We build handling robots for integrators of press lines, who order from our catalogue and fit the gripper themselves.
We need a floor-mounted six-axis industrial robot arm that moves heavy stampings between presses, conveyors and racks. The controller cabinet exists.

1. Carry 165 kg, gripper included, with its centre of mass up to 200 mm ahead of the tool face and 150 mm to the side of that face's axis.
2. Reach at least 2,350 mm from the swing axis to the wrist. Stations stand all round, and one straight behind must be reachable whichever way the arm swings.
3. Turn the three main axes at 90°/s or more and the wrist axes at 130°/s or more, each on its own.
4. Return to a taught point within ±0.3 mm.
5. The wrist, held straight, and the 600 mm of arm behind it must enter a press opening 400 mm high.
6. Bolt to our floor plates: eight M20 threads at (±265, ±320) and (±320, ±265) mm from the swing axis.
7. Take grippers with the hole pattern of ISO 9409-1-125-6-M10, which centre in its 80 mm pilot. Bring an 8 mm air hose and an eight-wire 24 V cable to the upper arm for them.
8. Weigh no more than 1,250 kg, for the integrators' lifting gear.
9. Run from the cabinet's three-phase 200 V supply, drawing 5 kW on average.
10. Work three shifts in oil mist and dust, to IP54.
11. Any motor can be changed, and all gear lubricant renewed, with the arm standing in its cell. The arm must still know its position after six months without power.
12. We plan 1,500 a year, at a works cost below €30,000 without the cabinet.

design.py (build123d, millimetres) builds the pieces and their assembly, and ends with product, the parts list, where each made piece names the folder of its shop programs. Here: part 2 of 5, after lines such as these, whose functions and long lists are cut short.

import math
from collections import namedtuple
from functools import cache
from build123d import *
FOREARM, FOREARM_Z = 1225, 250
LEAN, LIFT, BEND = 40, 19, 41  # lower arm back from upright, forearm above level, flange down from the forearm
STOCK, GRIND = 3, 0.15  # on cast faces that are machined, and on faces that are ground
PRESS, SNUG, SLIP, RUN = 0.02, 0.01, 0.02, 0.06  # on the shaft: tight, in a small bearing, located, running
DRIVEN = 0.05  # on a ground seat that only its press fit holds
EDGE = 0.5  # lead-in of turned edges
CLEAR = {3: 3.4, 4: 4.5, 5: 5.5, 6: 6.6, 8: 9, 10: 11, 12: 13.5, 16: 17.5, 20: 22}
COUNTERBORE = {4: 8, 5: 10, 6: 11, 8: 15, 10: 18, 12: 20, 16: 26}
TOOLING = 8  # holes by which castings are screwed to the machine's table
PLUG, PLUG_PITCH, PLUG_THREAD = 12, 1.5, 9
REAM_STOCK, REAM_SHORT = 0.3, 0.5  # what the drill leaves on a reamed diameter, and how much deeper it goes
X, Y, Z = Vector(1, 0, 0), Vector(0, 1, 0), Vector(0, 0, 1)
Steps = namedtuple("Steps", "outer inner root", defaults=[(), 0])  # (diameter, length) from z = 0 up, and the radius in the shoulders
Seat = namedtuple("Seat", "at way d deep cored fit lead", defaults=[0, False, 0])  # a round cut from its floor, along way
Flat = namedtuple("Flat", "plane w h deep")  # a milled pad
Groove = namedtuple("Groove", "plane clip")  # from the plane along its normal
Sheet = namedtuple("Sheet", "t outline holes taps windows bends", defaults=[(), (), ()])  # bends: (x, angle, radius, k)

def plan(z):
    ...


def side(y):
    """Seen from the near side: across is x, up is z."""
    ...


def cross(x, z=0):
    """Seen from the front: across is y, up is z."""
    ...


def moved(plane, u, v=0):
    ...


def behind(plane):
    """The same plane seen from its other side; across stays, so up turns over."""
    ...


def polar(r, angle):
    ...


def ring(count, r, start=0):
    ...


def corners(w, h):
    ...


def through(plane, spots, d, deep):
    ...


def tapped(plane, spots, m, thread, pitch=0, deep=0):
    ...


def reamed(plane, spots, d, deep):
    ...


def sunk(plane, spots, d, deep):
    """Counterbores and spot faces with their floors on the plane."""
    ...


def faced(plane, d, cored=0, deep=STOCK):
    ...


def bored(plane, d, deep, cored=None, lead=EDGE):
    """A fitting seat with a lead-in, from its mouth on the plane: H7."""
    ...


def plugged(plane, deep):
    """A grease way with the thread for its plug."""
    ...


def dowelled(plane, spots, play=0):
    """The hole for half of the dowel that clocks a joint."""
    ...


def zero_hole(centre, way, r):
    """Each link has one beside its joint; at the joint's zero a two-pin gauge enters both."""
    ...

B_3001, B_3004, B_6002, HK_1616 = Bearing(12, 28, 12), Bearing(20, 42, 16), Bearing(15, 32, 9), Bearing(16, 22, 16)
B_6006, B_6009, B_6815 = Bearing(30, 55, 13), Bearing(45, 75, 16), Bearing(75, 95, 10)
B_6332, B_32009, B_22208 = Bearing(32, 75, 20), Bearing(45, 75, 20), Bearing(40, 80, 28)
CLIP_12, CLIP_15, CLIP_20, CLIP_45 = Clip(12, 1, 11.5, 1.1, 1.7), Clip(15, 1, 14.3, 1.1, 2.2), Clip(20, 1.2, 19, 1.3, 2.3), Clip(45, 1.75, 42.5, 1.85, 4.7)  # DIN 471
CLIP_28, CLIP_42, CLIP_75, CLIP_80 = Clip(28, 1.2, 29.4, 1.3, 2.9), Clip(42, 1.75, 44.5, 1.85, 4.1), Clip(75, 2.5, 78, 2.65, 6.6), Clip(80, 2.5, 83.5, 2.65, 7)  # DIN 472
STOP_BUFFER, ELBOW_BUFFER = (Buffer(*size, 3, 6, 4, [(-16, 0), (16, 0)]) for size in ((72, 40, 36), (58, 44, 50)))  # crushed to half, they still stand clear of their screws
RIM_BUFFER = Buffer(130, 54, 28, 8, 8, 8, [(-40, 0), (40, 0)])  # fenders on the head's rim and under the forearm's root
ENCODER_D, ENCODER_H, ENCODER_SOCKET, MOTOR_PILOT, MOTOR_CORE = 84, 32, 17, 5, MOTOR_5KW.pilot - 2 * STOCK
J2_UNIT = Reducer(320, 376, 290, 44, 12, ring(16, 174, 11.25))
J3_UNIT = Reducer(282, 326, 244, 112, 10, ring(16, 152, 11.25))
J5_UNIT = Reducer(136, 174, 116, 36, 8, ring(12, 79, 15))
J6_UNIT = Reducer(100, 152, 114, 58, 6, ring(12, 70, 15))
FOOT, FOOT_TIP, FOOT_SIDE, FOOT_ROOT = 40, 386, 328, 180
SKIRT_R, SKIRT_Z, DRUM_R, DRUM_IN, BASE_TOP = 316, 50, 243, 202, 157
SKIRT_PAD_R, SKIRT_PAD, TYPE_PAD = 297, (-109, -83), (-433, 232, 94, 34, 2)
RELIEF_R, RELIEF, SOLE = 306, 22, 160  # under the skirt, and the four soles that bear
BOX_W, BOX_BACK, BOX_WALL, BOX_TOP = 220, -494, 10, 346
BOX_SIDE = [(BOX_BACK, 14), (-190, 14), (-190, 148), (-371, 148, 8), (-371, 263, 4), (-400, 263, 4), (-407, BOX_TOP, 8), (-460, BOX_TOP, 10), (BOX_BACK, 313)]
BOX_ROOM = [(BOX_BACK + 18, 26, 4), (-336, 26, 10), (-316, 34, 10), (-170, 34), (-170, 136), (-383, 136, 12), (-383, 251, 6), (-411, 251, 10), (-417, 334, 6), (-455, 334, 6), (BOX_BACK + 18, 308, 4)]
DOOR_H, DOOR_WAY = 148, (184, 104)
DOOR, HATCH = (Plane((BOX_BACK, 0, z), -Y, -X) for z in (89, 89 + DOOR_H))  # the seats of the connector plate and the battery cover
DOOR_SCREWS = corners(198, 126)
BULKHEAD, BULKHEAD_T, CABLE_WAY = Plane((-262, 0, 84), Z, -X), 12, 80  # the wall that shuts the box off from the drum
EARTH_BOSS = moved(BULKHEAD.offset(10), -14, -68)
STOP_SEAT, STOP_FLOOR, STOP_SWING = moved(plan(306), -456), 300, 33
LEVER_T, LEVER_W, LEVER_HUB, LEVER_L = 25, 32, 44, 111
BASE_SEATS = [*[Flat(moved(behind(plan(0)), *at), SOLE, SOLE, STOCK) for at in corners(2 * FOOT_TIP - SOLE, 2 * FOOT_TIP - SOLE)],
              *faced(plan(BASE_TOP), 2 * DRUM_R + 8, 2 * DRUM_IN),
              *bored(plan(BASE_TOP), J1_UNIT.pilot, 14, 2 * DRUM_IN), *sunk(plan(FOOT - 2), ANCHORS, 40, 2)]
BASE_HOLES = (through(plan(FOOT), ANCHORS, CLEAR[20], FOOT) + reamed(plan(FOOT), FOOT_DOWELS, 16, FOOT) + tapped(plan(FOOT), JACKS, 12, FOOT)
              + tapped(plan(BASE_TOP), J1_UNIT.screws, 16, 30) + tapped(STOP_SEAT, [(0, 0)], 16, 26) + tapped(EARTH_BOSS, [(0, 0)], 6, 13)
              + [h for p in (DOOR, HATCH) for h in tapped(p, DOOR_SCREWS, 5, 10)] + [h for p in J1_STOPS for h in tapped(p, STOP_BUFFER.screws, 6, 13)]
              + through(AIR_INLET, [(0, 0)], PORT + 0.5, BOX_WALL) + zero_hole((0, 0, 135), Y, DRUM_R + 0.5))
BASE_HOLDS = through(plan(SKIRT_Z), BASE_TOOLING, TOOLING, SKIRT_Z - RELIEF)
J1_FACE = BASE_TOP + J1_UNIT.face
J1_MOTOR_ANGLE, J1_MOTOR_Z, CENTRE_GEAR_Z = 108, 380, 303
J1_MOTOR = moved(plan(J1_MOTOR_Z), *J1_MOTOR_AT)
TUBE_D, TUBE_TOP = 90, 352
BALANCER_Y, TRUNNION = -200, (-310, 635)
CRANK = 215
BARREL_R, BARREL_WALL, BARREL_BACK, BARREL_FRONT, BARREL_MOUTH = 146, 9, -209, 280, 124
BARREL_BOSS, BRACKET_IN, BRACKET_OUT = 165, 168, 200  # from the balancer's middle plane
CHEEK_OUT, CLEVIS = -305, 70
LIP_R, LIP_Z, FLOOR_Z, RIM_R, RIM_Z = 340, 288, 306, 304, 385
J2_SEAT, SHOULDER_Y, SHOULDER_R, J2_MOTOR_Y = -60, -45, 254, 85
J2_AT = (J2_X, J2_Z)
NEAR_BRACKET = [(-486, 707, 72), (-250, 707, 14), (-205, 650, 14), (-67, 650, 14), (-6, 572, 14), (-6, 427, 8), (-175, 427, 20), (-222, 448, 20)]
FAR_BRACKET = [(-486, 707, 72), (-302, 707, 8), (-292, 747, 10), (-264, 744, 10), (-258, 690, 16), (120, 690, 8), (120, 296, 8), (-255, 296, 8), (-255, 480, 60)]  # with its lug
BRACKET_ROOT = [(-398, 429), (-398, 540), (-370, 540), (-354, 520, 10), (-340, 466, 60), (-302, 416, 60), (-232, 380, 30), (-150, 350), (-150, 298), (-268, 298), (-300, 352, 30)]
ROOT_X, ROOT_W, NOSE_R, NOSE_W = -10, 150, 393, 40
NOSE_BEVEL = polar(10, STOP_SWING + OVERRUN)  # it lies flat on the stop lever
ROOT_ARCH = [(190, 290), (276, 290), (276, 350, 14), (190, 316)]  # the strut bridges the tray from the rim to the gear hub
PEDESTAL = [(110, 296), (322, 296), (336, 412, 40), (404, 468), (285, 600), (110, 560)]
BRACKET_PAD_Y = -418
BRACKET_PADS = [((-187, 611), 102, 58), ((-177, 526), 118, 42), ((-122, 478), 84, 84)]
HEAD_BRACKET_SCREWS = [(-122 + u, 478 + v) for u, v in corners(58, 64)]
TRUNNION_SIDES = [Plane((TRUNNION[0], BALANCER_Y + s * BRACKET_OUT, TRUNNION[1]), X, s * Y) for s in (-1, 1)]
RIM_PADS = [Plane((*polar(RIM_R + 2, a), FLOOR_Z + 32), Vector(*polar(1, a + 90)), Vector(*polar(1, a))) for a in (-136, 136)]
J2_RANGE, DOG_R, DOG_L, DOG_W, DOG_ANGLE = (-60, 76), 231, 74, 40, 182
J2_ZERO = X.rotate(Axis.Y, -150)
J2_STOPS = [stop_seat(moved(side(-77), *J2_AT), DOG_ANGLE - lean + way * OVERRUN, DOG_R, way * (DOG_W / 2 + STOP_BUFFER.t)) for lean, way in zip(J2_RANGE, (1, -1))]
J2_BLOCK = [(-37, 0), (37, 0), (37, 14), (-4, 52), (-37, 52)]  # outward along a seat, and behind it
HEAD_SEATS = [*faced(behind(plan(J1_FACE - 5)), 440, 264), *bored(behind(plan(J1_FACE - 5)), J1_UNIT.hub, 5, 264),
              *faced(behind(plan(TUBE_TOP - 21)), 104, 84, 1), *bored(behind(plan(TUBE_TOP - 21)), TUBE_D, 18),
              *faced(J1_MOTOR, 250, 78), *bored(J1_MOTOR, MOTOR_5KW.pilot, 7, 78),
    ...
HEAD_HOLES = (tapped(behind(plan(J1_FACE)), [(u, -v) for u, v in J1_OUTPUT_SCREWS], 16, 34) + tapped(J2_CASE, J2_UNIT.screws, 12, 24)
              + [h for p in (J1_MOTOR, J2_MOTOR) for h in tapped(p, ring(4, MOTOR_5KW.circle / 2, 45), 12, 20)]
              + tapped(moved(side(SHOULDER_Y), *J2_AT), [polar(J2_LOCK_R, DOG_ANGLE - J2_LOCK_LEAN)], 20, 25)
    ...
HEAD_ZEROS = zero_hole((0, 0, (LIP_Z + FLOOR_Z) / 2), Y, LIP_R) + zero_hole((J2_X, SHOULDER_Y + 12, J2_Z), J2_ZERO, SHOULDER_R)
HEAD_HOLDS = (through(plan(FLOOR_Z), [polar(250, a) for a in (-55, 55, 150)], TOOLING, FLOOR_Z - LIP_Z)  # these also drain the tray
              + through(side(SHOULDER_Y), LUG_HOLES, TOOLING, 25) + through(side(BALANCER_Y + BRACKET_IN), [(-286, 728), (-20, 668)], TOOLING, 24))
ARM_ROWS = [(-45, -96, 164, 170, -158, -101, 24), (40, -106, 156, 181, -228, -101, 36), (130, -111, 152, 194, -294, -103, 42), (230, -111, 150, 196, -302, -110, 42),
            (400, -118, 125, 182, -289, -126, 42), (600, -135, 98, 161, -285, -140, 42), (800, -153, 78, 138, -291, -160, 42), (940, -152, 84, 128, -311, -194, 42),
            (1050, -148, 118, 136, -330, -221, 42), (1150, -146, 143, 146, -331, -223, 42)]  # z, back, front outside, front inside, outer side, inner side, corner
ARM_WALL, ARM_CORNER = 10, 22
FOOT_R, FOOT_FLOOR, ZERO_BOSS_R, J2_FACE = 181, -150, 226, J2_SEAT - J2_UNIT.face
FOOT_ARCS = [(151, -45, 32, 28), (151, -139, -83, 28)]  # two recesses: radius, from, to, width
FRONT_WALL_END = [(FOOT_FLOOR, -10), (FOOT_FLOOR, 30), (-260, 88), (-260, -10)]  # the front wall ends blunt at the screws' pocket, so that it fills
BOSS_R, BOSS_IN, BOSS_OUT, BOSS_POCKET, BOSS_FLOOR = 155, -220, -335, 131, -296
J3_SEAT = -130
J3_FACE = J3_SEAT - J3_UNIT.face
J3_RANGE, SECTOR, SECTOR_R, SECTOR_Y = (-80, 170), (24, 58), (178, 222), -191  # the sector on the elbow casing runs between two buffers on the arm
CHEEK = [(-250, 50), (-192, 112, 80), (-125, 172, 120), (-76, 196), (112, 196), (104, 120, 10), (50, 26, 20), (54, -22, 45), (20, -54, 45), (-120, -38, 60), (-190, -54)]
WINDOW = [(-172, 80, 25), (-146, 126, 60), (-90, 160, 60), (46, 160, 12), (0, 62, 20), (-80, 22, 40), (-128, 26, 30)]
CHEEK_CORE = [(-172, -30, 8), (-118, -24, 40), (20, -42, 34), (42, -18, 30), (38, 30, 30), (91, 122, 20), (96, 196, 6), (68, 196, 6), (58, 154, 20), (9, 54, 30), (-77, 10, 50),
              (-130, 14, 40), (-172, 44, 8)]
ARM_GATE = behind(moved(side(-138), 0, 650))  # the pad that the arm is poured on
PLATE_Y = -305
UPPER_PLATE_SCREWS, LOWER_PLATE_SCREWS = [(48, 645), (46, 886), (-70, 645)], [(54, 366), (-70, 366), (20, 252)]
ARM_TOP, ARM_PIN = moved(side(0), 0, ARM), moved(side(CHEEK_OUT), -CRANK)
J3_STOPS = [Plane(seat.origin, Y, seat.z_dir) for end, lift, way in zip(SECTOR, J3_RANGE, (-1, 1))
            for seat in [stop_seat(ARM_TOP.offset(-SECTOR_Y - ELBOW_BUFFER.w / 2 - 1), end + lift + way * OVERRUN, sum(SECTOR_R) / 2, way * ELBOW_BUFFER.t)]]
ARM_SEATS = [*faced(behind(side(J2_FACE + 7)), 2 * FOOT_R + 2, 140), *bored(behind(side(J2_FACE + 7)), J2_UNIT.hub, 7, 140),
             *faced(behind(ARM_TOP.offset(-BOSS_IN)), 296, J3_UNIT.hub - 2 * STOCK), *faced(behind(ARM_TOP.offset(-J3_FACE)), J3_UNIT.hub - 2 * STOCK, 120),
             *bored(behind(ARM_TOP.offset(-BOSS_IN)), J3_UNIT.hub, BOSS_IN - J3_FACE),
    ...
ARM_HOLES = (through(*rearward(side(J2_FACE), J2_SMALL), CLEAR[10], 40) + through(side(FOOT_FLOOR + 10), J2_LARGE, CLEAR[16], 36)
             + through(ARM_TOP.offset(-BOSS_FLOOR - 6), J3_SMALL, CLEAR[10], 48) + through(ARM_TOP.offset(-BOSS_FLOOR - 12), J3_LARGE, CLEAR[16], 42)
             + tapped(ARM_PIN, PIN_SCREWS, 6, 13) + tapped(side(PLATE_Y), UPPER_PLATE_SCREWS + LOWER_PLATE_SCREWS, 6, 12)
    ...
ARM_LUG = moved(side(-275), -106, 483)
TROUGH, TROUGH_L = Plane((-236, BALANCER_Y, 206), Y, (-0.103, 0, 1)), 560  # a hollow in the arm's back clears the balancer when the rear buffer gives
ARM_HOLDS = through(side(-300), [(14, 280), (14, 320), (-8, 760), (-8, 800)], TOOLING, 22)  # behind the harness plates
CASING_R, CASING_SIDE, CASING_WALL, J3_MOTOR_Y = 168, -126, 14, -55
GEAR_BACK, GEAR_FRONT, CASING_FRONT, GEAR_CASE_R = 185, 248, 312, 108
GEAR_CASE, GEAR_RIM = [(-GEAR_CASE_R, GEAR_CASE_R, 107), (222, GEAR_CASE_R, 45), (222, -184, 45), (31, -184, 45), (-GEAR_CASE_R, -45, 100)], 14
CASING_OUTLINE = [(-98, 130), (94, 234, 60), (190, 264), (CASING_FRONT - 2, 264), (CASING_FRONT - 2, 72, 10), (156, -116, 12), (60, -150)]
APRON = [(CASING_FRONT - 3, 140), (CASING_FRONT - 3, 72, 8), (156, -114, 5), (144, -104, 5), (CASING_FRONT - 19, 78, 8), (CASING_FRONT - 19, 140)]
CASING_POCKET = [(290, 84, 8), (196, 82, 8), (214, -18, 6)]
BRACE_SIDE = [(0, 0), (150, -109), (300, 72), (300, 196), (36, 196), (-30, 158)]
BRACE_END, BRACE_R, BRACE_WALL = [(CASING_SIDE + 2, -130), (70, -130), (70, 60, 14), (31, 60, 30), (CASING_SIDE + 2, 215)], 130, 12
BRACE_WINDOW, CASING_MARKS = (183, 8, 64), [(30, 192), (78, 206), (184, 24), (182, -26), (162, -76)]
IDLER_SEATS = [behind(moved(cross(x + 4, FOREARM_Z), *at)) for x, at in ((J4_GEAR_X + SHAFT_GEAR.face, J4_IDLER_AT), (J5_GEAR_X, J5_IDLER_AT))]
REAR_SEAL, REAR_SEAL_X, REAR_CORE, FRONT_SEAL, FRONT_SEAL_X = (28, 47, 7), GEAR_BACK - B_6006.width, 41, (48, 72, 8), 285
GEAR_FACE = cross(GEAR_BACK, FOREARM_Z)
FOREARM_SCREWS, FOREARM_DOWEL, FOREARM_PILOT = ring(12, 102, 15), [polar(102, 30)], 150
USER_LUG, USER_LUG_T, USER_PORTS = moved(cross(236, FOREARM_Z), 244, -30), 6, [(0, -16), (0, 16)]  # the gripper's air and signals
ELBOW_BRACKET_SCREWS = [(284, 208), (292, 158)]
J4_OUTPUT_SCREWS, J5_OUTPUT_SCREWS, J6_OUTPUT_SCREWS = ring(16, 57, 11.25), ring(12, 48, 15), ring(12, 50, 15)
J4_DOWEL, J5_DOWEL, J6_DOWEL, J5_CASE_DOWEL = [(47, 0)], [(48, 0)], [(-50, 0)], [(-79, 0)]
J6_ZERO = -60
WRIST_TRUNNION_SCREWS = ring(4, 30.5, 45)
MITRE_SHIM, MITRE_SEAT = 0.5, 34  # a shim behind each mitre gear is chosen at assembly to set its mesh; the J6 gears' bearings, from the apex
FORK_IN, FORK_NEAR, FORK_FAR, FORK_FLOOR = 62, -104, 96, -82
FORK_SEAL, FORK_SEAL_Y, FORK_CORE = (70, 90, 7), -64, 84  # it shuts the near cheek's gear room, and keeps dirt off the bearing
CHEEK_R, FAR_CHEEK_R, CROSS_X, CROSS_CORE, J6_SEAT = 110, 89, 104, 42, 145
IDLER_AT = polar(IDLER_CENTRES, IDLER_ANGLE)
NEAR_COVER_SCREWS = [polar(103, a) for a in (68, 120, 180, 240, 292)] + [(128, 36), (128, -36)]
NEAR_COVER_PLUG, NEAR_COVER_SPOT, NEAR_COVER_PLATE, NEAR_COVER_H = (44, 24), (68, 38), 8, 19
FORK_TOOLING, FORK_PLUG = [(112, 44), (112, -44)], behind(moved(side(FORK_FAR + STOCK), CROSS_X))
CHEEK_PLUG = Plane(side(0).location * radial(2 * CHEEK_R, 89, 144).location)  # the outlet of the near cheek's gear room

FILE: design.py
FORK_HOLDS = through(side(FORK_NEAR + 8), FORK_TOOLING, TOOLING, 34) + through(behind(side(FORK_FAR + STOCK)), FORK_TOOLING, TOOLING, 37)
FORK_SEATS = [Flat(moved(side(FORK_NEAR), 17), 262, 228, STOCK), *bored(side(FORK_FLOOR), B_6815.outside + SLIP, B_6815.width + 1, FORK_CORE),
              *bored(side(FORK_SEAL_Y - FORK_SEAL[2]), *FORK_SEAL[1:], FORK_CORE),
              *bored(moved(side(FORK_FLOOR), CROSS_X), 48, 48, CROSS_CORE), *sunk(side(FORK_FLOOR + 2), [IDLER_AT], 20, 2),
              *bored(moved(side(-MITRE_SEAT), CROSS_X), 45, 24, CROSS_CORE, 0),  # room for the mitre gear's tips
              *faced(behind(side(FORK_FAR)), 2 * FAR_CHEEK_R + 6, 130), *bored(behind(side(FORK_FAR)), J5_UNIT.pilot, FORK_FAR - FORK_IN + 1),
              *faced(cross(J6_SEAT), 160, 48), *bored(cross(J6_SEAT), J6_UNIT.pilot, 7, 48)]
FORK_HOLES = (tapped(side(FORK_NEAR), NEAR_COVER_SCREWS, 5, 12) + reamed(side(FORK_FLOOR + 2), [IDLER_AT], 12, 18) + tapped(behind(side(FORK_FAR)), J5_UNIT.screws, 8, 20)
              + tapped(cross(J6_SEAT), J6_UNIT.screws, 6, 12) + plugged(FORK_PLUG, 16) + plugged(CHEEK_PLUG, 16) + dowelled(behind(side(FORK_FAR)), J5_CASE_DOWEL)
              + zero_hole((0, 80, 0), -Z, FAR_CHEEK_R) + zero_hole((J6_SEAT - 7, 0, 0), Vector(0, *polar(1, J6_ZERO)), 77))

# The J6 drive's way across the J5 axis
CROSS_BORE = [(B_6002.outside, 9.1), (27, 29.8), (B_6002.outside, 9.1)]
WRIST_TRUNNION_STEPS = Steps([(50 - SLIP, 26), (FORK_SEAL[0], 12), (B_6815.bore + PRESS, B_6815.width), (80, 2)], [*CROSS_BORE[:2], (B_6002.outside, 11.1)])
WRIST_TRUNNION_HOLES = through(plan(50), WRIST_TRUNNION_SCREWS, CLEAR[5], 24)
WRIST_TRUNNION_SEATS = sunk(plan(42), WRIST_TRUNNION_SCREWS, COUNTERBORE[5], 8)
SLEEVE_STEPS = Steps([(48 + DRIVEN, 48)], [(d + 0.03 * (d == B_6002.outside), long) for d, long in CROSS_BORE])  # pressing it in closes its seats by up to 0.03
CROSS_SHAFT_STEPS = Steps([(15 + SNUG, 27), (18, 30), (15 + SNUG, 30)])
CROSS_SHAFT_Y, CROSS_SHAFT_KEYS, GEAR_PLANE = -16, (9, 75), 100
CROSS_SHAFT_GROOVE = Groove(plan(GEAR_PLANE + CROSS_SHAFT_Y), CLIP_15)
WRIST_GEAR_STEPS = Steps([(34.5, 14), (22, 4)], [(15, 18)], 1)
IDLER_STEPS = Steps([(91.5, 14), (40, 4)], [(24, 2), (B_3001.outside - PRESS, 16)])
IDLER_PIN_STEPS = Steps([(12.03, 14), (16, 8), (B_3001.bore - SLIP, 15.5)])
IDLER_GROOVE, IDLER_PIN_GROOVE = Groove(plan(2 + B_3001.width), CLIP_28), Groove(plan(22 + B_3001.width), CLIP_12)

# Cheek covers
NEAR_COVER_SEATS = [Flat(behind(moved(plan(0), 17)), 262, 228, STOCK), *sunk(plan(NEAR_COVER_PLATE - 4), NEAR_COVER_SCREWS, COUNTERBORE[5], NEAR_COVER_H)]
NEAR_COVER_HOLES = through(plan(NEAR_COVER_PLATE - 4), NEAR_COVER_SCREWS, CLEAR[5], 4) + tapped(plan(NEAR_COVER_H), [NEAR_COVER_PLUG], PLUG, 12, PLUG_PITCH)
FAR_COVER_T, FAR_COVER_SCREWS = 7, ring(6, 66)  # it lies inside the J5 case's screws, which bear on the steel case itself
FAR_COVER_STEPS = Steps([(120, 3), (142, FAR_COVER_T), (30, 7)], [(112, 5)])
FAR_COVER_HOLES = through(plan(3 + FAR_COVER_T), FAR_COVER_SCREWS, CLEAR[4], FAR_COVER_T) + tapped(plan(10 + FAR_COVER_T), [(0, 0)], PLUG, 12, PLUG_PITCH)

# Tool flange with the face of ISO 9409-1-125-6-M10: six M10 and a 10 H7 pin hole on a circle of 125; tools centre in its 80 H7 pilot, not on its rim
FLANGE_D, FLANGE_T, FLANGE_RECESS = 148, 27, 5
FLANGE_STEPS = Steps([(FLANGE_D, FLANGE_T)], [(J6_UNIT.hub, FLANGE_RECESS), (40, 14), (80, 8)])
FLANGE_HOLES = (tapped(plan(FLANGE_T), ring(6, 62.5, 30), 10, 18) + reamed(plan(FLANGE_T), [(62.5, 0)], 10, 12)
                + through(plan(FLANGE_T - 9), J6_OUTPUT_SCREWS, CLEAR[8], FLANGE_T - 9 - FLANGE_RECESS) + dowelled(behind(plan(FLANGE_RECESS)), J6_DOWEL)
                + zero_hole((0, 0, FLANGE_T / 2), Vector(polar(1, J6_ZERO)), FLANGE_D / 2))
FLANGE_SEATS = sunk(plan(FLANGE_T - 9), J6_OUTPUT_SCREWS, COUNTERBORE[8], 9)


# ---------------------------------------------------------------- harness brackets
def allowance(angle, radius, k, t):
    return math.radians(abs(angle)) * (radius + k * t)


SLEEVE_D, LINER_D, LINER_L, CLAMP_W, CLAMP_T, CLAMP_SPAN = 54, 62, 76, 36, 2, 98
CLAMP_ARC, CLAMP_TOE = allowance(180, LINER_D / 2, 0.5, CLAMP_T), allowance(90, 2, 0.38, CLAMP_T)
CLAMP_LEG, CLAMP_FOOT = LINER_D / 2 - 4, 22
CLAMP_HALF = CLAMP_ARC / 2 + CLAMP_LEG + CLAMP_TOE + CLAMP_FOOT
CLAMP_HOLE = CLAMP_HALF - (LINER_D / 2 + 4 + CLAMP_FOOT - CLAMP_SPAN / 2)
CLAMP = Sheet(CLAMP_T, [(u, v, 4) for u, v in corners(2 * CLAMP_HALF, CLAMP_W)], [(s * CLAMP_HOLE, 0, CLEAR[6]) for s in (-1, 1)], (), (),
              [(CLAMP_FOOT + CLAMP_TOE / 2 - CLAMP_HALF, 90, 2, 0.38), (0, -180, LINER_D / 2, 0.5), (CLAMP_HALF - CLAMP_FOOT - CLAMP_TOE / 2, 90, 2, 0.38)])
PLATE_T = 6


def clamp_taps(u, v, angle):
    return [(u + s * du, v + s * dv, 6) for s in (-1, 1) for du, dv in [polar(CLAMP_SPAN / 2, angle)]]


def clear(spots, m):
    return [(*s, CLEAR[m]) for s in spots]


UPPER_CLAMP, LOWER_CLAMP, HEAD_CLAMP, ELBOW_CLAMP = (-42, 803, 0), (-48, 322, 0), (84, 456, 76), (97, 220, -32)  # place, and the way across the sleeve
UPPER_PLATE = Sheet(PLATE_T, [(-102, 632, 4), (60, 632, 4), (50, 770), (58, 898, 4), (-102, 898, 4)], clear(UPPER_PLATE_SCREWS + [(0, 851)], 6), clamp_taps(*UPPER_CLAMP))
LOWER_PLATE = Sheet(PLATE_T, [(-108, 238, 4), (36, 238, 4), (36, 350, 3), (66, 350, 4), (66, 380, 4), (-86, 380, 4), (-86, 356, 3), (-108, 356, 4)],
                    clear(LOWER_PLATE_SCREWS + [(-12, 283)], 6), clamp_taps(*LOWER_CLAMP))
HEAD_TIES = [(184, 386), (172, 372), (178, 402), (108, 405), (96, 418), (107, 427), (120, 424), (131, 438), (65, 431), (64, 492), (-104, 482), (-131, 482)]  # holes for cable ties
HEAD_BRACKET = Sheet(PLATE_T, [(-163, 435, 6), (-66, 435, 4), (-66, 443, 3), (-8, 438, 3), (-8, 421, 6), (57, 416, 3), (57, 396, 3), (46, 386, 6), (46, 358, 6), (174, 354, 10),
                               (198, 380, 10), (196, 404, 10), (162, 453, 10), (118, 462, 6), (116, 515, 6), (-6, 507, 6), (-8, 498, 3), (-64, 502, 3), (-66, 522, 6), (-163, 522, 6)],
                     clear(HEAD_BRACKET_SCREWS, 8) + clear(HEAD_TIES, 6), clamp_taps(*HEAD_CLAMP))
ELBOW_WEB, ELBOW_PLATE_Y, ELBOW_R = 162, -400, 10  # the web stands upright when the forearm is lifted by LIFT
ELBOW_BEND = (90, ELBOW_R, 0.43)
ELBOW_TURN = allowance(*ELBOW_BEND, PLATE_T)
ELBOW_FOLDS = [ELBOW_WEB - ELBOW_R + ELBOW_TURN / 2, ELBOW_WEB + 1.5 * ELBOW_TURN + J3_SEAT - ELBOW_PLATE_Y - 3 * ELBOW_R - PLATE_T]
ELBOW_FOOT = ELBOW_FOLDS[1] + ELBOW_TURN / 2 - ELBOW_WEB - ELBOW_R - PLATE_T  # what the web adds in the flat
ELBOW_TIES = [(95, 183), (109, 179), (124, 181), (123, 198), (140, 208), (136, 225), (54, 224), (70, 229), (85, 254), (ELBOW_FOLDS[0] + 76, 270), (ELBOW_FOLDS[0] + 119, 274)]
ELBOW_BRACKET = Sheet(PLATE_T, [(38, 230, 8), (64, 268, 8), (136, 296, 8), (ELBOW_FOLDS[0] + 14, 296), (ELBOW_FOLDS[1] - 14, 330), (ELBOW_FOLDS[1] + 14, 330), (ELBOW_FOOT + 234, 304, 8),
                                (ELBOW_FOOT + 274, 206, 6), (ELBOW_FOOT + 250, 192, 8), (ELBOW_FOOT + 230, 204, 6), (ELBOW_FOOT + 228, 222, 6),
                                (ELBOW_FOLDS[1] + 14, 244), (ELBOW_FOLDS[1] - 14, 244), (ELBOW_FOLDS[0] + 14, 220),
                                (ELBOW_WEB - 11, 220), (ELBOW_WEB - 11, 190, 8), (134, 168, 8), (105, 160, 8), (66, 194, 8)],
                      clear([(ELBOW_FOOT + p.X, p.Y) for at in ELBOW_BRACKET_SCREWS for p in [Vector(at).rotate(Axis.Z, LIFT)]], 8) + clear(ELBOW_TIES, 6),
                      clamp_taps(*ELBOW_CLAMP), (), [(ELBOW_FOLDS[0], -ELBOW_BEND[0], *ELBOW_BEND[1:]), (ELBOW_FOLDS[1], *ELBOW_BEND)])

# ---------------------------------------------------------------- connector plate, battery cover and board
GASKET_T, GASKET_SET, DOOR_T, SPACER_D = 6, 4, 4, 9  # spacers round the screws set the foam's squeeze
SOCKETS, SOCKET_CUT, SOCKET_SCREWS = [(72 * k, 0) for k in (-1, 0, 1)], (35, 82), corners(32, 103)  # bulkhead housings of size 16 B: two for power, one for signals
SOCKET_W, SOCKET_LEVER = 43, 57  # across a housing, and across its two locking levers, which are worked from above and below
PORT_HEAD, PORT_SHANK, PORT_NUT = 12, 18, 5
BOARD_AT, BOARD, BOARD_SCREWS, STANDOFF = (-36, 0), (90, 60, 1.6), corners(80, 50), 10
BOARD_PLUGS, BOARD_PLUG_H = [(30, -11), (30, 11), (-30, 0)], 8.6  # the two packs, and the lead to the encoders
BATTERY, BATTERY_WAIST, BATTERY_AT = (18, 56, 18), 16.5, (48, 0)
SOCKET_BACK, BATTERY_X = BOX_BACK - GASKET_SET - DOOR_T + 16, BOX_BACK - GASKET_SET + BATTERY[2] / 2
STRAP_T, STRAP_W, STRAP_FOOT, STRAP_BEND = 1, 24, 12, (90, 1, 0.38)
STRAP_TURN = allowance(*STRAP_BEND, STRAP_T)
STRAP_FOLDS = [BATTERY[0] - 1 + STRAP_TURN / 2, BATTERY[0] - 1 + 1.5 * STRAP_TURN + BATTERY_WAIST - 3]
STRAP_HALF = STRAP_FOLDS[1] + STRAP_TURN / 2 + STRAP_FOOT
STRAP_STUDS = [(BATTERY_AT[0] + s * (BATTERY[0] + 9), BATTERY_AT[1]) for s in (-1, 1)]
STRAP = Sheet(STRAP_T, [(u, v, 2) for u, v in corners(2 * STRAP_HALF, STRAP_W)], clear([(s * (STRAP_HALF - 5), 0) for s in (-1, 1)], 3), (), (),
              [(s * STRAP_FOLDS[k], way * STRAP_BEND[0], *STRAP_BEND[1:]) for s, k, way in ((-1, 1, 1), (-1, 0, -1), (1, 0, -1), (1, 1, 1))])
DOOR_OUTLINE = [(u, v, 6) for u, v in corners(BOX_W - 6, DOOR_H - 6)]
GASKET = Sheet(GASKET_T, DOOR_OUTLINE, [(*s, SPACER_D) for s in DOOR_SCREWS], (), [[(u, v, 12) for u, v in corners(*DOOR_WAY)]])
CONNECTOR_PLATE = Sheet(DOOR_T, DOOR_OUTLINE, clear(DOOR_SCREWS, 5), [(su + u, sv + v, 4) for su, sv in SOCKETS for u, v in SOCKET_SCREWS],
                        [[(su + u, sv + v, 2) for u, v in corners(*SOCKET_CUT)] for su, sv in SOCKETS])
BATTERY_COVER = Sheet(DOOR_T, DOOR_OUTLINE, clear(DOOR_SCREWS, 5))
CLINCH_HOLES = through(moved(plan(DOOR_T), *BOARD_AT), BOARD_SCREWS, 4.2, DOOR_T) + through(plan(DOOR_T), STRAP_STUDS, 3, DOOR_T)

# ---------------------------------------------------------------- J1 stop lever
STOP_LEVER = Sheet(LEVER_T, [(-LEVER_HUB / 2, -LEVER_HUB / 2, 21), (8, -LEVER_HUB / 2, 20), (22, -LEVER_W / 2, 20), (LEVER_L, -LEVER_W / 2, 8),
                             (LEVER_L, LEVER_W / 2, 8), (22, LEVER_W / 2, 20), (8, LEVER_HUB / 2, 20), (-LEVER_HUB / 2, LEVER_HUB / 2, 21)], [])
STOP_LEVER_HOLES = reamed(plan(LEVER_T), [(0, 0)], 20, LEVER_T)


# ================================================================ sketches and features
def corner_runs(points):
    """Start, middle, end and radius of the arc at each corner of a closed outline."""
    runs = []
    for a, b, c in zip([points[-1], *points], points, [*points[1:], points[0]]):
        at, r = Vector(*b[:2]), b[2] if len(b) > 2 else 0
        u, v = (Vector(*a[:2]) - at).normalized(), (Vector(*c[:2]) - at).normalized()
        half = math.radians(u.get_angle(v)) / 2
        runs.append((at + u * r / math.tan(half), at + (u + v).normalized() * r * (1 / math.sin(half) - 1) if r else at, at + v * r / math.tan(half), r))
    return runs


def rounded(points):
    """A closed outline; a third number rounds that corner."""
    runs = corner_runs(points)
    face = Face(Wire([Edge.make_three_point_arc(a, b, c) for a, b, c, r in runs if r] + [Edge.make_line(a[2], b[0]) for a, b in zip(runs, [*runs[1:], runs[0]])]))
    return face if face.normal_at().Z > 0 else -face


def sketch(plane, *outlines, circles=(), boxes=()):
    """Outlines, circles (u, v, diameter) and boxes (u, v, width, height, corner) as one face."""
    with BuildSketch() as s:
        for points in outlines:
            add(rounded(points))
        for u, v, d in circles:
            with Locations((u, v)):
                Circle(d / 2)
        for u, v, w, h, r in boxes:
            with Locations((u, v)):
                RectangleRounded(w, h, r) if r else Rectangle(w, h)
    return plane * s.sketch


def arc_slot(plane, r, start, end, wide):
    with BuildSketch() as s:
        SlotArc(Edge.make_circle(r, start_angle=start, end_angle=end), wide)
    return plane * s.sketch


def slab(face, amount, edge=0, both=False):
    """An extrusion whose far edges, or both ends' edges, are rounded."""
    with BuildPart() as p:
        extrude(face, amount)
        if edge:
            ends = p.faces().filter_by(GeomType.PLANE).sort_by(Axis(face.center(), face.faces()[0].normal_at() * amount))
            fillet(ends[-1].edges() + (ends[0].edges() if both else []), edge)
    return p.part


def boss(plane, d, amount, edge=0, at=(0, 0)):
    return slab(sketch(plane, circles=[(*at, d)]), amount, edge)


def blend(solids, radius):
    """Adds to the piece being built, with a fillet along the seam."""
    add(solids)
    fillet(edges(Select.NEW), radius)


def spun(points, plane=Plane.XY):
    """A solid of revolution from (radius, height) about the plane's normal."""
    return plane * Solid.revolve(Plane.XZ * rounded(points), 360, Axis.Z)


def stepped(steps):
    """The (radius, height) corners of a run of steps."""
    points, z = [], 0
    for d, length in steps:
        points += [(d / 2, z), (d / 2, z + length)]
        z += length
    return points


def contour(steps, sharp=(), grown=None):
    """The half section of a turned piece, up its outside and down its bore, with a lead-in on each outer corner.
    Diameters in sharp have none; grown gives the grinding stock on a diameter, whose lead-in is longer by as much."""
    outer, inner = stepped(steps.outer), stepped(steps.inner)
    top = outer[-1][1]
    if not inner or inner[-1][1] < top - 1e-6:
        inner += [(0, inner[-1][1] if inner else 0), (0, top)]
    loop, points = outer + inner[::-1], []
    for a, b, c in zip([loop[-1], *loop], loop, [*loop[1:], loop[0]]):
        u, v = Vector(*a) - Vector(*b), Vector(*c) - Vector(*b)
        edge = EDGE + sum(stock for d, stock in (grown or {}).items() if abs(2 * b[0] - d) < 1e-6)
        if b[0] and 2 * b[0] not in sharp and v.cross(u).Z > 0 and min(u.length, v.length) > 2.4 * EDGE:
            points += [tuple(Vector(*b) + w.normalized() * edge)[:2] for w in (u, v)]
        else:
            points.append(b)
    return points


def turned(steps, start=0, sharp=()):
    loop = contour(steps, sharp)
    hollow = lambda a, b, c: (Vector(*c) - Vector(*b)).cross(Vector(*a) - Vector(*b)).Z < 0 and abs(a[0] - c[0]) > 2 * steps.root
    return spun([(*b, steps.root * hollow(a, b, c)) for a, b, c in zip([loop[-1], *loop], loop, [*loop[1:], loop[0]])], plan(start))


def height(steps):
    return sum(length for _, length in steps.outer)


def cutter(cut):
    """The room that a seat, pad, groove or hole takes out."""
    if isinstance(cut, Flat):
        return Solid.make_box(cut.w, cut.h, cut.deep + 0.5, moved(cut.plane, -cut.w / 2, -cut.h / 2))
    if isinstance(cut, Groove):
        floor, mouth = cut.clip.groove / 2, cut.clip.d - cut.clip.groove / 2
        return spun([(floor, 0), (mouth, 0), (mouth, cut.clip.width), (floor, cut.clip.width)], cut.plane)
    plane, r = Plane(cut.at, z_dir=cut.way), cut.d / 2
    if isinstance(cut, Seat):
        mouth = [(r, cut.deep - cut.lead), (r + cut.lead, cut.deep)] if cut.lead else [(r, cut.deep + 0.5)]
        return spun([(0, 0), (r, 0), *mouth, (0, mouth[-1][1])], plane)
    wall = [(cut.tap / 2, 0), (cut.tap / 2, -cut.thread), (r, -cut.thread), (r, -cut.deep)] if cut.tap else [(r, 0), (r, -cut.deep)]
    wall += [(r - REAM_STOCK / 2, -cut.deep), (r - REAM_STOCK / 2, -cut.deep - REAM_SHORT)] * cut.ream
    return spun([(0, 0), *dict.fromkeys(wall), (0, wall[-1][1] - 0.6 * wall[-1][0])], plane)


def machined(blank, *lists):
    """The blank with its seats, pads and holes."""
    with BuildPart() as p:
        add(blank)
        for cuts in lists:
            large = [c for c in cuts if isinstance(c, Flat) or isinstance(c, Seat) and (c.d > 26 or c.fit)]
            for cut in large:
                add(cutter(cut), mode=Mode.SUBTRACT)
            if small := [cutter(c) for c in cuts if not any(c is other for other in large)]:
                add(small, mode=Mode.SUBTRACT)
    return p.part


def flank(module, teeth, backlash):
    """(radius, half angle of a tooth) from root to tip, for 20 degrees of pressure angle."""
    pitch = module * teeth / 2
    base, root, tip = pitch * math.cos(math.radians(20)), pitch - 1.25 * module, pitch + module
    involute = lambda r: math.sqrt(max(r * r / base**2 - 1, 0)) - math.acos(min(base / r, 1))
    half = (math.pi * module / 2 - backlash) / (2 * pitch) + involute(pitch)
    start = max(base, root)
    radii = [start + (tip - start) * (k / 5) ** 1.4 for k in range(6)]
    return [(r, math.degrees(half - involute(r))) for r in [root] * (root < base) + radii]


def toothed(gear):
    """A spur gear's outline, with a tooth on +x."""
    side_of, step, edges = flank(gear.module, gear.teeth, gear.backlash), 360 / gear.teeth, []
    (root, wide), (tip, land) = side_of[0], side_of[-1]
    for k in range(gear.teeth):
        for way in (-1, 1):
            points = [polar(r, k * step + way * a) for r, a in side_of]
            edges += [Edge.make_line(*points[:2]), Edge.make_spline(points[1:])] if len(points) > 6 else [Edge.make_spline(points)]
        edges.append(Edge.make_three_point_arc(*(polar(tip, k * step + a) for a in (-land, 0, land))))
        edges.append(Edge.make_three_point_arc(*(polar(root, k * step + a) for a in (wide, step / 2, step - wide))))
    face = Face(Wire(edges))
    return face if face.normal_at().Z > 0 else -face


def keyway_top(bore, key):
    return bore / 2 + key.h - key.sunk + 0.3


def keyway(bore, key, start, length):
    """A hub's keyway, on +x."""
    top = keyway_top(bore, key)
    return slab(sketch(plan(start), boxes=[(top / 2, 0, top, key.w, 0)]), length)


def key_room(d, key, z, high):
    """A round-ended key or keyseat on a shaft's +x side, about height z."""
    with BuildPart() as p:
        with BuildSketch(Plane((d / 2 - key.sunk, 0, z), Z, X)):
            SlotOverall(key.length, key.w)
        extrude(amount=high)
    return p.part


def spur_gear(gear, steps, key=None):
    rim = steps.outer[0][0] + gear.module
    with BuildPart() as p:
        add(turned(steps._replace(outer=[(rim, gear.face), *steps.outer[1:]]), sharp=[rim]))
        extrude(plan(-1) * toothed(gear), height(steps) + 2, mode=Mode.INTERSECT)
        if key:
            add(keyway(steps.inner[-1][0], key, 0, height(steps)), mode=Mode.SUBTRACT)
    return p.part


def keyed_shaft(steps, key, places, sawn=False):
    with BuildPart() as p:
        add(turned(steps, sharp=steps.outer[0][:1] if sawn else ()))
        if sawn:  # its ends are only deburred
            ends = p.edges().group_by(Axis.Z)
            chamfer(ends[0] + ends[-1], 0.3)
        add([key_room(round(steps.outer[-1][0]), key, z, key.h) for z in places], mode=Mode.SUBTRACT)
    return p.part


def sheet_holes(sheet):
    return [hole for u, v, m in sheet.taps for hole in tapped(plan(sheet.t), [(u, v)], m, sheet.t)]


def blank(sheet):
    """A sheet piece in the flat."""
    with BuildSketch() as s:
        add(rounded(sheet.outline))
        for u, v, d in [*sheet.holes, *sheet.taps]:
            with Locations((u, v)):
                Circle(d / 2, mode=Mode.SUBTRACT)
        for window in sheet.windows:
            add(rounded(window), mode=Mode.SUBTRACT)
    return s.sketch


def folded(sheet):
    """The blank, bent along lines across x; its -x end stays flat on z = 0."""
    flat, place, start = blank(sheet), Location(), -2000
    strip = lambda a, b: flat & sketch(Plane.XY, boxes=[((a + b) / 2, 0, b - a, 4000, 0)])
    with BuildPart() as p:
        for x, angle, radius, k in sheet.bends:
            length = allowance(angle, radius, k, sheet.t)
            zone = strip(x - length / 2, x + length / 2).bounding_box()
            add(place * slab(strip(start, x - length / 2), sheet.t))
            hinge = Pos(x - length / 2, 0, sheet.t + radius if angle > 0 else -radius)
            section = sketch(cross(x - length / 2), boxes=[(zone.center().Y, sheet.t / 2, zone.size.Y, sheet.t, 0)]).face()
            add(place * Solid.revolve(section, abs(angle), Axis(hinge.position, -Y * angle)))
            place, start = place * hinge * Rot(0, -angle, 0) * hinge.inverse() * Pos(-length, 0, 0), x + length / 2
        add(place * slab(strip(start, 2000), sheet.t))
    return p.part


# ================================================================ castings
def stop_pocket(z, grown=0):
    """The fan in which the stop lever swings."""
    half = LEVER_W / 2 + STOP_BUFFER.t + grown
    back = (polar(half, STOP_SWING)[1] - LEVER_HUB / 2 - 4 - grown) / polar(1, STOP_SWING)[0]
    wall = [tuple(Vector(along, half).rotate(Axis.Z, STOP_SWING))[:2] for along in (back, 130)]
    return sketch(moved(plan(z), STOP_SEAT.origin.X), [(*wall[0], 8), wall[1], (wall[1][0], -wall[1][1]), (wall[0][0], -wall[0][1], 8)])


def stop_block(corners_at, y0, y1):
    """The block behind the buffers' seats on J2 or J3."""
    return slab(sketch(side(y0), [(p.X, p.Z) for p in corners_at]), y0 - y1)


@cache
def base_casting():
    quarter = [(FOOT_SIDE, FOOT_ROOT, 150), (FOOT_TIP, FOOT_TIP, 22), (FOOT_ROOT, FOOT_SIDE, 150)]
    feet = [(*tuple(Vector(u, v).rotate(Axis.Z, 90 * k))[:2], r) for k in range(4) for u, v, r in quarter]
    pads = [(-142, 0, 104, 690, 4), (114, 0, 46, 690, 4), (300, 0, 94, 52, 4)]
    with BuildPart() as p:
        add(slab(sketch(plan(-STOCK), feet), FOOT + STOCK, 4))
        blend(slab(sketch(plan(-STOCK), boxes=pads), FOOT + STOCK - 2, 3), 4)
        blend(spun([(0, 30), (SKIRT_R, 30), (SKIRT_R - 2, SKIRT_Z, 6), (DRUM_R + 1, SKIRT_Z, 36), (DRUM_R, BASE_TOP + STOCK), (0, BASE_TOP + STOCK)]), 4)
        blend(slab(sketch(side(BOX_W / 2), BOX_SIDE), BOX_W, 3, both=True), 4)
        add(slab(arc_slot(plan(SKIRT_Z - 6), SKIRT_PAD_R, *SKIRT_PAD, 18), 8))
        add([boss(plan(SKIRT_Z - 6), 22, 10, 1.5, polar(SKIRT_PAD_R, a)) for a in SKIRT_PAD])
        add(slab(sketch(side(1 - BOX_W / 2), boxes=[TYPE_PAD]), 3))
        add(slab(sketch(side(BOX_W / 2 - BOX_WALL), BOX_ROOM), BOX_W - 2 * BOX_WALL) - slab(stop_pocket(STOP_FLOOR - 12, 24), 60), mode=Mode.SUBTRACT)
        add([slab(sketch(seat, boxes=[(0, 0, *DOOR_WAY, 12)]), -24) for seat in (DOOR, HATCH)], mode=Mode.SUBTRACT)
        add(slab(sketch(BULKHEAD, boxes=[(0, 0, 112, BOX_W - BOX_WALL, 0)]), -BULKHEAD_T))
        add(boss(BULKHEAD, CABLE_WAY, -BULKHEAD_T), mode=Mode.SUBTRACT)
        add(boss(EARTH_BOSS, 20, -12))
        add(slab(stop_pocket(STOP_FLOOR), 60), mode=Mode.SUBTRACT)
        add(boss(STOP_SEAT, LEVER_HUB, -42))
        between = 2 * (FOOT_TIP - SOLE) + 4
        add(slab(sketch(plan(-STOCK), boxes=[(0, 0, 2 * FOOT_TIP, between, 0), (0, 0, between, 2 * FOOT_TIP, 0)]), STOCK + 2), mode=Mode.SUBTRACT)
        add(spun([(0, -STOCK), (RELIEF_R + 2, -STOCK), (RELIEF_R, RELIEF, 5), (DRUM_R - 18, RELIEF + 2, 20), (DRUM_R - 20, 92, 20), (DRUM_IN, 112, 10), (DRUM_IN, BASE_TOP + STOCK), (0, BASE_TOP + STOCK)]),
            mode=Mode.SUBTRACT)
    return p.part


def make_base():
    return machined(base_casting(), BASE_SEATS, BASE_HOLES + BASE_HOLDS)

@cache
def head_casting():
    low = J1_FACE - 5 - STOCK
    shoulder = moved(side(0), *J2_AT)
    near, far = BALANCER_Y - BRACKET_IN, BALANCER_Y + BRACKET_IN
    with BuildPart() as p:
        # turntable: lip, rim wall, tray and gear hub
        add(spun([(0, low), (214, low), (222, LIP_Z), (LIP_R, LIP_Z, 4), (LIP_R, FLOOR_Z, 5), (RIM_R + 2, FLOOR_Z, 12), (RIM_R, RIM_Z, 6), (RIM_R - 16, RIM_Z, 6),
                  (RIM_R - 18, FLOOR_Z, 10), (204, FLOOR_Z, 8), (200, 334, 8), (152, 334, 6), (148, 348, 6), (0, 348)]))
        blend(slab(sketch(J1_MOTOR.offset(-80), boxes=[(0, 0, 180, 180, 14)]), 80 + STOCK), 4)
        for pad in RIM_PADS:
            add(slab(sketch(pad, boxes=[(0, 0, RIM_BUFFER.w, RIM_BUFFER.h + 16, 4)]), -26))
        blend(slab(sketch(side(NOSE_W / 2), [(300, 298), (352, 302), (NOSE_R, 306, 4), (NOSE_R, 332, 4), (300, 344)]), NOSE_W, 3, both=True), 6)
        for way in (-1, 1):
            bevel = [(NOSE_R + u * NOSE_BEVEL[0], way * (NOSE_W / 2 + v * NOSE_BEVEL[1])) for u, v in ((1, -2), (1, 1), (-2, 1))]
            add(slab(sketch(plan(STOP_FLOOR), bevel), 40), mode=Mode.SUBTRACT)
        blend(Rot(0, 0, -30) * slab(sketch(plan(FLOOR_Z - 4), boxes=[(316, 0, 42, 64, 4)]), 38, 3), 6)
        add(Rot(0, 0, -30) * slab(sketch(plan(FLOOR_Z + 30), boxes=[(310, 8, 30, 36, 3)]), 22, 2))
        # shoulder: pedestal, reducer housing and the flange for the stop dogs
        blend(slab(sketch(side(66), PEDESTAL), 66 - SHOULDER_Y - 2, 5, both=True), 4)
        add(slab(sketch(side(46), [(130, 352, 10), (300, 330, 10), (318, 410, 10), (350, 450, 5), (130, 470, 10)]), 66), mode=Mode.SUBTRACT)
        add(slab(sketch(side(-30), [(228, 298), (322, 298), (352, 350, 20), (352, 436, 10), (262, 428, 20), (236, 398, 20)]), 80, 8))
        add([stop_block([seat.from_local_coords((u, 0, -back)) for u, back in J2_BLOCK], SHOULDER_Y + 6, -98) for seat in J2_STOPS])
        add([boss(side(-115), 76, -74, at=(296, 378)), boss(side(-50), 48, -130, at=(286, 378))], mode=Mode.SUBTRACT)
        add(slab(sketch(side(-100), boxes=[(342, 402, 14, 40, 2)]), 14))
        add(spun([(0, -J2_SEAT + STOCK), (191, -J2_SEAT + STOCK), (192, -SHOULDER_Y + 8), (206, -SHOULDER_Y + 8, 3), (207, -SHOULDER_Y), (SHOULDER_R, -SHOULDER_Y, 4), (SHOULDER_R, 20, 4),
                  (184, 20, 12), (180, -68, 16), (122, -68, 4), (118, -J2_MOTOR_Y - STOCK), (0, -J2_MOTOR_Y - STOCK)], shoulder)
            - slab(sketch(shoulder.offset(-30), [(200, -196), (146, -162, 6), (96, -204, 80), (20, -222), (20, -300), (200, -300)]), 80))
        add(slab(sketch(side(SHOULDER_Y + 25), [(305, 880), (376, 870), (376, 924, 3), (366, 924, 2), (357, 916, 5), (347, 924, 2), (305, 924, 4)]), 25))
        add(slab(sketch(shoulder.offset(22), [(140, -150), (156, -158), (192, -186, 5), (236, -122, 150), (251, -74, 5), (212, -28, 4), (196, -70), (172, -116)]), 56, 3))
        # trunnion brackets
        add(slab(sketch(side(near), NEAR_BRACKET), BRACKET_OUT - BRACKET_IN - 2, 5, both=True))
        add(slab(sketch(cross(ROOT_X), BRACKET_ROOT), -ROOT_W, 4, both=True) - spun(ROOT_ARCH))
        for at, w, h in BRACKET_PADS:
            blend(slab(sketch(side(near - 20), boxes=[(*at, w, h, 5)]), near - 20 - BRACKET_PAD_Y + STOCK), 2.5)
        add(slab(sketch(side(far + 24), FAR_BRACKET), 24, 5, both=True) - slab(sketch(side(far + 30), [(-195, 326, 20), (76, 326, 20), (76, 620, 40), (-195, 620, 40)]), 36))
        for face in TRUNNION_SIDES:
            add(boss(face.offset(-20), 126, 20 + STOCK))
            add(boss(face.offset(STOCK), B_32009.outside - 2 * STOCK, -40), mode=Mode.SUBTRACT)
        # cored rooms: J1 gears, cable tube, J2 reducer
        add(spun([(0, low), (132, low), (132, 330, 5), (TUBE_D / 2 - STOCK, 330), (TUBE_D / 2 - STOCK, 352), (0, 352)]), mode=Mode.SUBTRACT)
        add(boss(J1_MOTOR.offset(STOCK), 78, low - J1_MOTOR_Z - STOCK), mode=Mode.SUBTRACT)
        add(spun([(0, -J2_SEAT + STOCK), (J2_UNIT.pilot / 2 - STOCK, -J2_SEAT + STOCK), (J2_UNIT.pilot / 2 - STOCK, 32), (164, 22), (164, -50, 10),
                  (MOTOR_CORE / 2, -50), (MOTOR_CORE / 2, -J2_MOTOR_Y - STOCK), (0, -J2_MOTOR_Y - STOCK)], shoulder), mode=Mode.SUBTRACT)
    return p.part


def make_head():
    return machined(head_casting(), HEAD_SEATS, HEAD_HOLES + HEAD_ZEROS + HEAD_HOLDS)


def arm_loft(rows, wall=0):
    with BuildPart() as p:
        loft([sketch(plan(z), [(back + wall, y0 + wall, r - wall), (near - 0.8 * wall, y0 + wall, r - wall), (far - 1.4 * wall, y1 - wall, ARM_CORNER - wall),
                               (back + wall, y1 - wall, ARM_CORNER - wall)]) for z, back, near, far, y0, y1, r in rows])
    return p.part


@cache
def arm_casting():
    inner, top_inner = J2_FACE + 7 + STOCK, BOSS_IN + STOCK
    with BuildPart() as room:
        add(arm_loft(ARM_ROWS, ARM_WALL))
        add(slab(sketch(side(0), [(-200, 166), (60, 166), (60, 110), (250, 110), (250, 1040), (-200, 1040)]), 400), mode=Mode.INTERSECT)
        add([boss(ARM_TOP, 2 * BOSS_R + 8, 400), boss(side(0), 2 * FOOT_R + 6, 400)], mode=Mode.SUBTRACT)
        add(slab(sketch(side(-263), boxes=[(10, 518, 96, 146, 47)]), 60), mode=Mode.SUBTRACT)
        add(boss(TROUGH.offset(-ARM_WALL), 2 * (BARREL_R + ARM_WALL) + 6, TROUGH_L + 2 * ARM_WALL), mode=Mode.SUBTRACT)
        add([boss(side(-280), 22, 60, at=at) for at in UPPER_PLATE_SCREWS[1:2] + LOWER_PLATE_SCREWS[2:]], mode=Mode.SUBTRACT)
    with BuildPart() as p:
        add(arm_loft(ARM_ROWS))
        add(slab(sketch(cross(140), FRONT_WALL_END), 50), mode=Mode.SUBTRACT)
        # foot: disc, screw pocket, and the cheek that carries the balancer's pin
        add(boss(side(inner), 2 * FOOT_R, inner - FOOT_FLOOR + 6, 5))
        add(boss(side(FOOT_FLOOR), 2 * FOOT_R - 26, 200), mode=Mode.SUBTRACT)
        add(slab(sketch(side(J2_FACE + 2), CHEEK, circles=[(-CRANK, 0, 124)]), J2_FACE + 2 - CHEEK_OUT - 2, 7))
        add(boss(ARM_PIN.offset(-20), 112, 20 + STOCK))
        add(boss(Plane(J2_ZERO * ZERO_BOSS_R + Y * (J2_FACE - 16), z_dir=J2_ZERO), 18, -14))
        add(boss(side(CHEEK_OUT + 10), 78, 12, 3))
        add(slab(sketch(side(FOOT_FLOOR), WINDOW), 200), mode=Mode.SUBTRACT)
        add(slab(sketch(side(BALANCER_Y + CLEVIS / 2), [(-320, -150), (-160, -150), (-138, -20, 60), (-143, 18), (-126, 40), (-130, 118), (-156, 152), (-165, 220), (-320, 220)]), CLEVIS), mode=Mode.SUBTRACT)
        add([boss(ARM_PIN.offset(STOCK), 50, -80), boss(ARM_PIN.offset(-130), 30, -50)], mode=Mode.SUBTRACT)
        add(Rot(0, -DOG_ANGLE, 0) * slab(sketch(side(J2_FACE - 6), boxes=[(DOG_R, 0, DOG_L, DOG_W, 4)]), -54, 3))
        add([slab(arc_slot(side(FOOT_FLOOR - 1), *arc), -6, 3) for arc in FOOT_ARCS], mode=Mode.SUBTRACT)
        add(spun([(0, -inner - 1), (70, -inner - 1), (66, 124, 8), (0, 124)], side(0)), mode=Mode.SUBTRACT)
        # top boss
        add(spun([(0, -top_inner), (146, -top_inner), (BOSS_R, -top_inner + 8, 6), (BOSS_R, -BOSS_OUT - 26, 40), (BOSS_R - 16, -BOSS_OUT, 6), (0, -BOSS_OUT)], ARM_TOP))
        add(spun([(0, -BOSS_FLOOR + 5), (46, -BOSS_FLOOR + 5, 3), (48, -BOSS_FLOOR), (BOSS_POCKET - 3, -BOSS_FLOOR, 5), (BOSS_POCKET, 350), (0, 350)], ARM_TOP), mode=Mode.SUBTRACT)
        add(spun([(0, 150), (148, 150), (148, -top_inner), (J3_UNIT.hub / 2 - STOCK, -top_inner), (J3_UNIT.hub / 2 - STOCK, -J3_FACE - STOCK),
                  (60, -J3_FACE - STOCK), (58, 280, 10), (0, 280)], ARM_TOP), mode=Mode.SUBTRACT)
        add(boss(ARM_TOP.offset(-BOSS_FLOOR - 1), 50, 4, 2, polar(93, -30)))
        # the block between the two J3 buffers
        add(stop_block([seat.from_local_coords((0, s * (ELBOW_BUFFER.h / 2 + 1))) for seat in J3_STOPS for s in (-1, 1)], J3_SEAT - 1, BOSS_IN + 6)
            - boss(ARM_TOP, J3_UNIT.rim + 12, 300))
        # bosses, lug, oval recess and core openings
        blend([boss(side(-262), 22, -262 - PLATE_Y + STOCK, at=at) for at in UPPER_PLATE_SCREWS + LOWER_PLATE_SCREWS], 6)
        add(boss(TROUGH, 2 * BARREL_R + 6, TROUGH_L), mode=Mode.SUBTRACT)
        add(slab(sketch(ARM_LUG.offset(-11), circles=[(0, 0, 54)]), 18, 4, both=True))
        extrude(sketch(side(-277), boxes=[(10, 518, 68, 118, 33)]), 16, taper=-35, mode=Mode.SUBTRACT)
        blend(boss(ARM_GATE.offset(-14), 48, 14 + STOCK), 5)
        add(room.part, mode=Mode.SUBTRACT)
        add(slab(sketch(side(FOOT_FLOOR + 6), CHEEK_CORE), 136), mode=Mode.SUBTRACT)
        add(spun([(0, 250), (21, 250), (21, 301), (34, 320), (0, 320)], moved(side(0), -18, 930)), mode=Mode.SUBTRACT)
        add(slab(sketch(side(-190), boxes=[(14, 300, 70, 100, 34), (8, 518, 70, 110, 34), (-8, 780, 70, 100, 34)]), -100), mode=Mode.SUBTRACT)
    return p.part


def make_lower_arm():
    return machined(arm_casting(), ARM_SEATS, ARM_HOLES + ARM_HOLDS)


def gear_case_outline(plane, inset=0):
    with BuildSketch() as s:
        add(rounded(GEAR_CASE))
        if inset:
            offset(amount=-inset)
    return plane * s.sketch


def brace(inset):
    with BuildPart() as p:
        for plane, outline, mode in ((side(0), BRACE_SIDE, Mode.ADD), (cross(0), BRACE_END, Mode.INTERSECT)):
            with BuildSketch(plane):
                add(rounded(outline))
                if inset:
                    offset(amount=-inset)
            extrude(amount=CASING_FRONT, both=True, mode=mode)
        add(boss(side(100), 2 * (BRACE_R + inset), 250), mode=Mode.SUBTRACT)
    return p.part


@cache
def casing_casting():
    axis = cross(0, FOREARM_Z)
    with BuildPart() as p:
        add(spun([(0, -J3_SEAT + STOCK), (CASING_R, -J3_SEAT + STOCK), (CASING_R, 92, 10), (146, 72, 10), (116, 72), (114, -J3_MOTOR_Y - STOCK), (0, -J3_MOTOR_Y - STOCK)], side(0)))
        blend(slab(sketch(side(CASING_SIDE + CASING_WALL), CASING_OUTLINE), CASING_WALL, 4), 8)
        add(slab(sketch(side(122), APRON), 122 - CASING_SIDE - 2) & slab(sketch(cross(100), boxes=[(-40, 60, 320, 348, 45)]), 250))
        blend(slab(sketch(side(-78), [(300, 100), (182, 100), (205, -48), (300, 70)]), 40), 6)
        add(brace(0) - brace(BRACE_WALL) - slab(sketch(side(80), circles=[BRACE_WINDOW]), 30))
        add(slab(sketch(cross(GEAR_BACK + 6), [(-114, 200), (28, 54), (70, 54), (70, 75), (36, 75), (-100, 220), (-114, 220)]), 62))
        add(slab(sketch(side(CASING_SIDE - 1), CASING_POCKET), -35), mode=Mode.SUBTRACT)
        sector = rounded([(SECTOR_R[0], CASING_SIDE + 4), (SECTOR_R[0], SECTOR_Y, 3), (SECTOR_R[1], SECTOR_Y, 3), (SECTOR_R[1], CASING_SIDE + 4)])
        revolve(Rot(0, -SECTOR[1], 0) * sector, Axis.Y, SECTOR[1] - SECTOR[0])
        # gear case, forearm flange and the two lugs on top
        add(slab(gear_case_outline(GEAR_FACE.offset(-STOCK)), GEAR_FRONT + 12 - GEAR_BACK + STOCK, 8))
        add(spun([(0, GEAR_FRONT + 2), (GEAR_CASE_R - 1, GEAR_FRONT + 2), (GEAR_CASE_R + 4, 286, 6), (120, 288, 3), (120, CASING_FRONT + STOCK), (0, CASING_FRONT + STOCK)], axis))
        add(slab(sketch(cross(GEAR_BACK + 7), [(-123, 94), (-99, 94, 4), (-99, 270), (-80, 318), (-123, 262, 20)]), 112))
        for x in (240, 283):
            add(slab(sketch(cross(x), [(-52, 338), (-26, 396, 6), (22, 396, 6), (52, 338)]), 22, 3, both=True))
        add(slab(sketch(side(CASING_SIDE + 4), boxes=[(282, 186, 52, 90, 8)]), 8 + STOCK))
        add(slab(sketch(USER_LUG, boxes=[(-8, 0, 48, 66, 8)]), -USER_LUG_T))
        # cored rooms
        add(slab(gear_case_outline(GEAR_FACE.offset(-STOCK), GEAR_RIM), GEAR_FRONT - GEAR_BACK + STOCK), mode=Mode.SUBTRACT)
        add([boss(seat.offset(STOCK), 40, seat.origin.X - STOCK - GEAR_FRONT - 2) for seat in IDLER_SEATS])
        add(spun([(0, 230), (33, 230), (33, FRONT_SEAL_X), (46, FRONT_SEAL_X), (48, 278), (FOREARM_PILOT / 2 - STOCK, 278, 8), (FOREARM_PILOT / 2 - STOCK, 320), (0, 320)], axis), mode=Mode.SUBTRACT)
        add(spun([(0, 140), (J3_UNIT.pilot / 2 - STOCK, 140), (J3_UNIT.pilot / 2 - STOCK, 90, 8), (MOTOR_CORE / 2, 90), (MOTOR_CORE / 2, 45), (0, 45)], side(0)), mode=Mode.SUBTRACT)
    return p.part
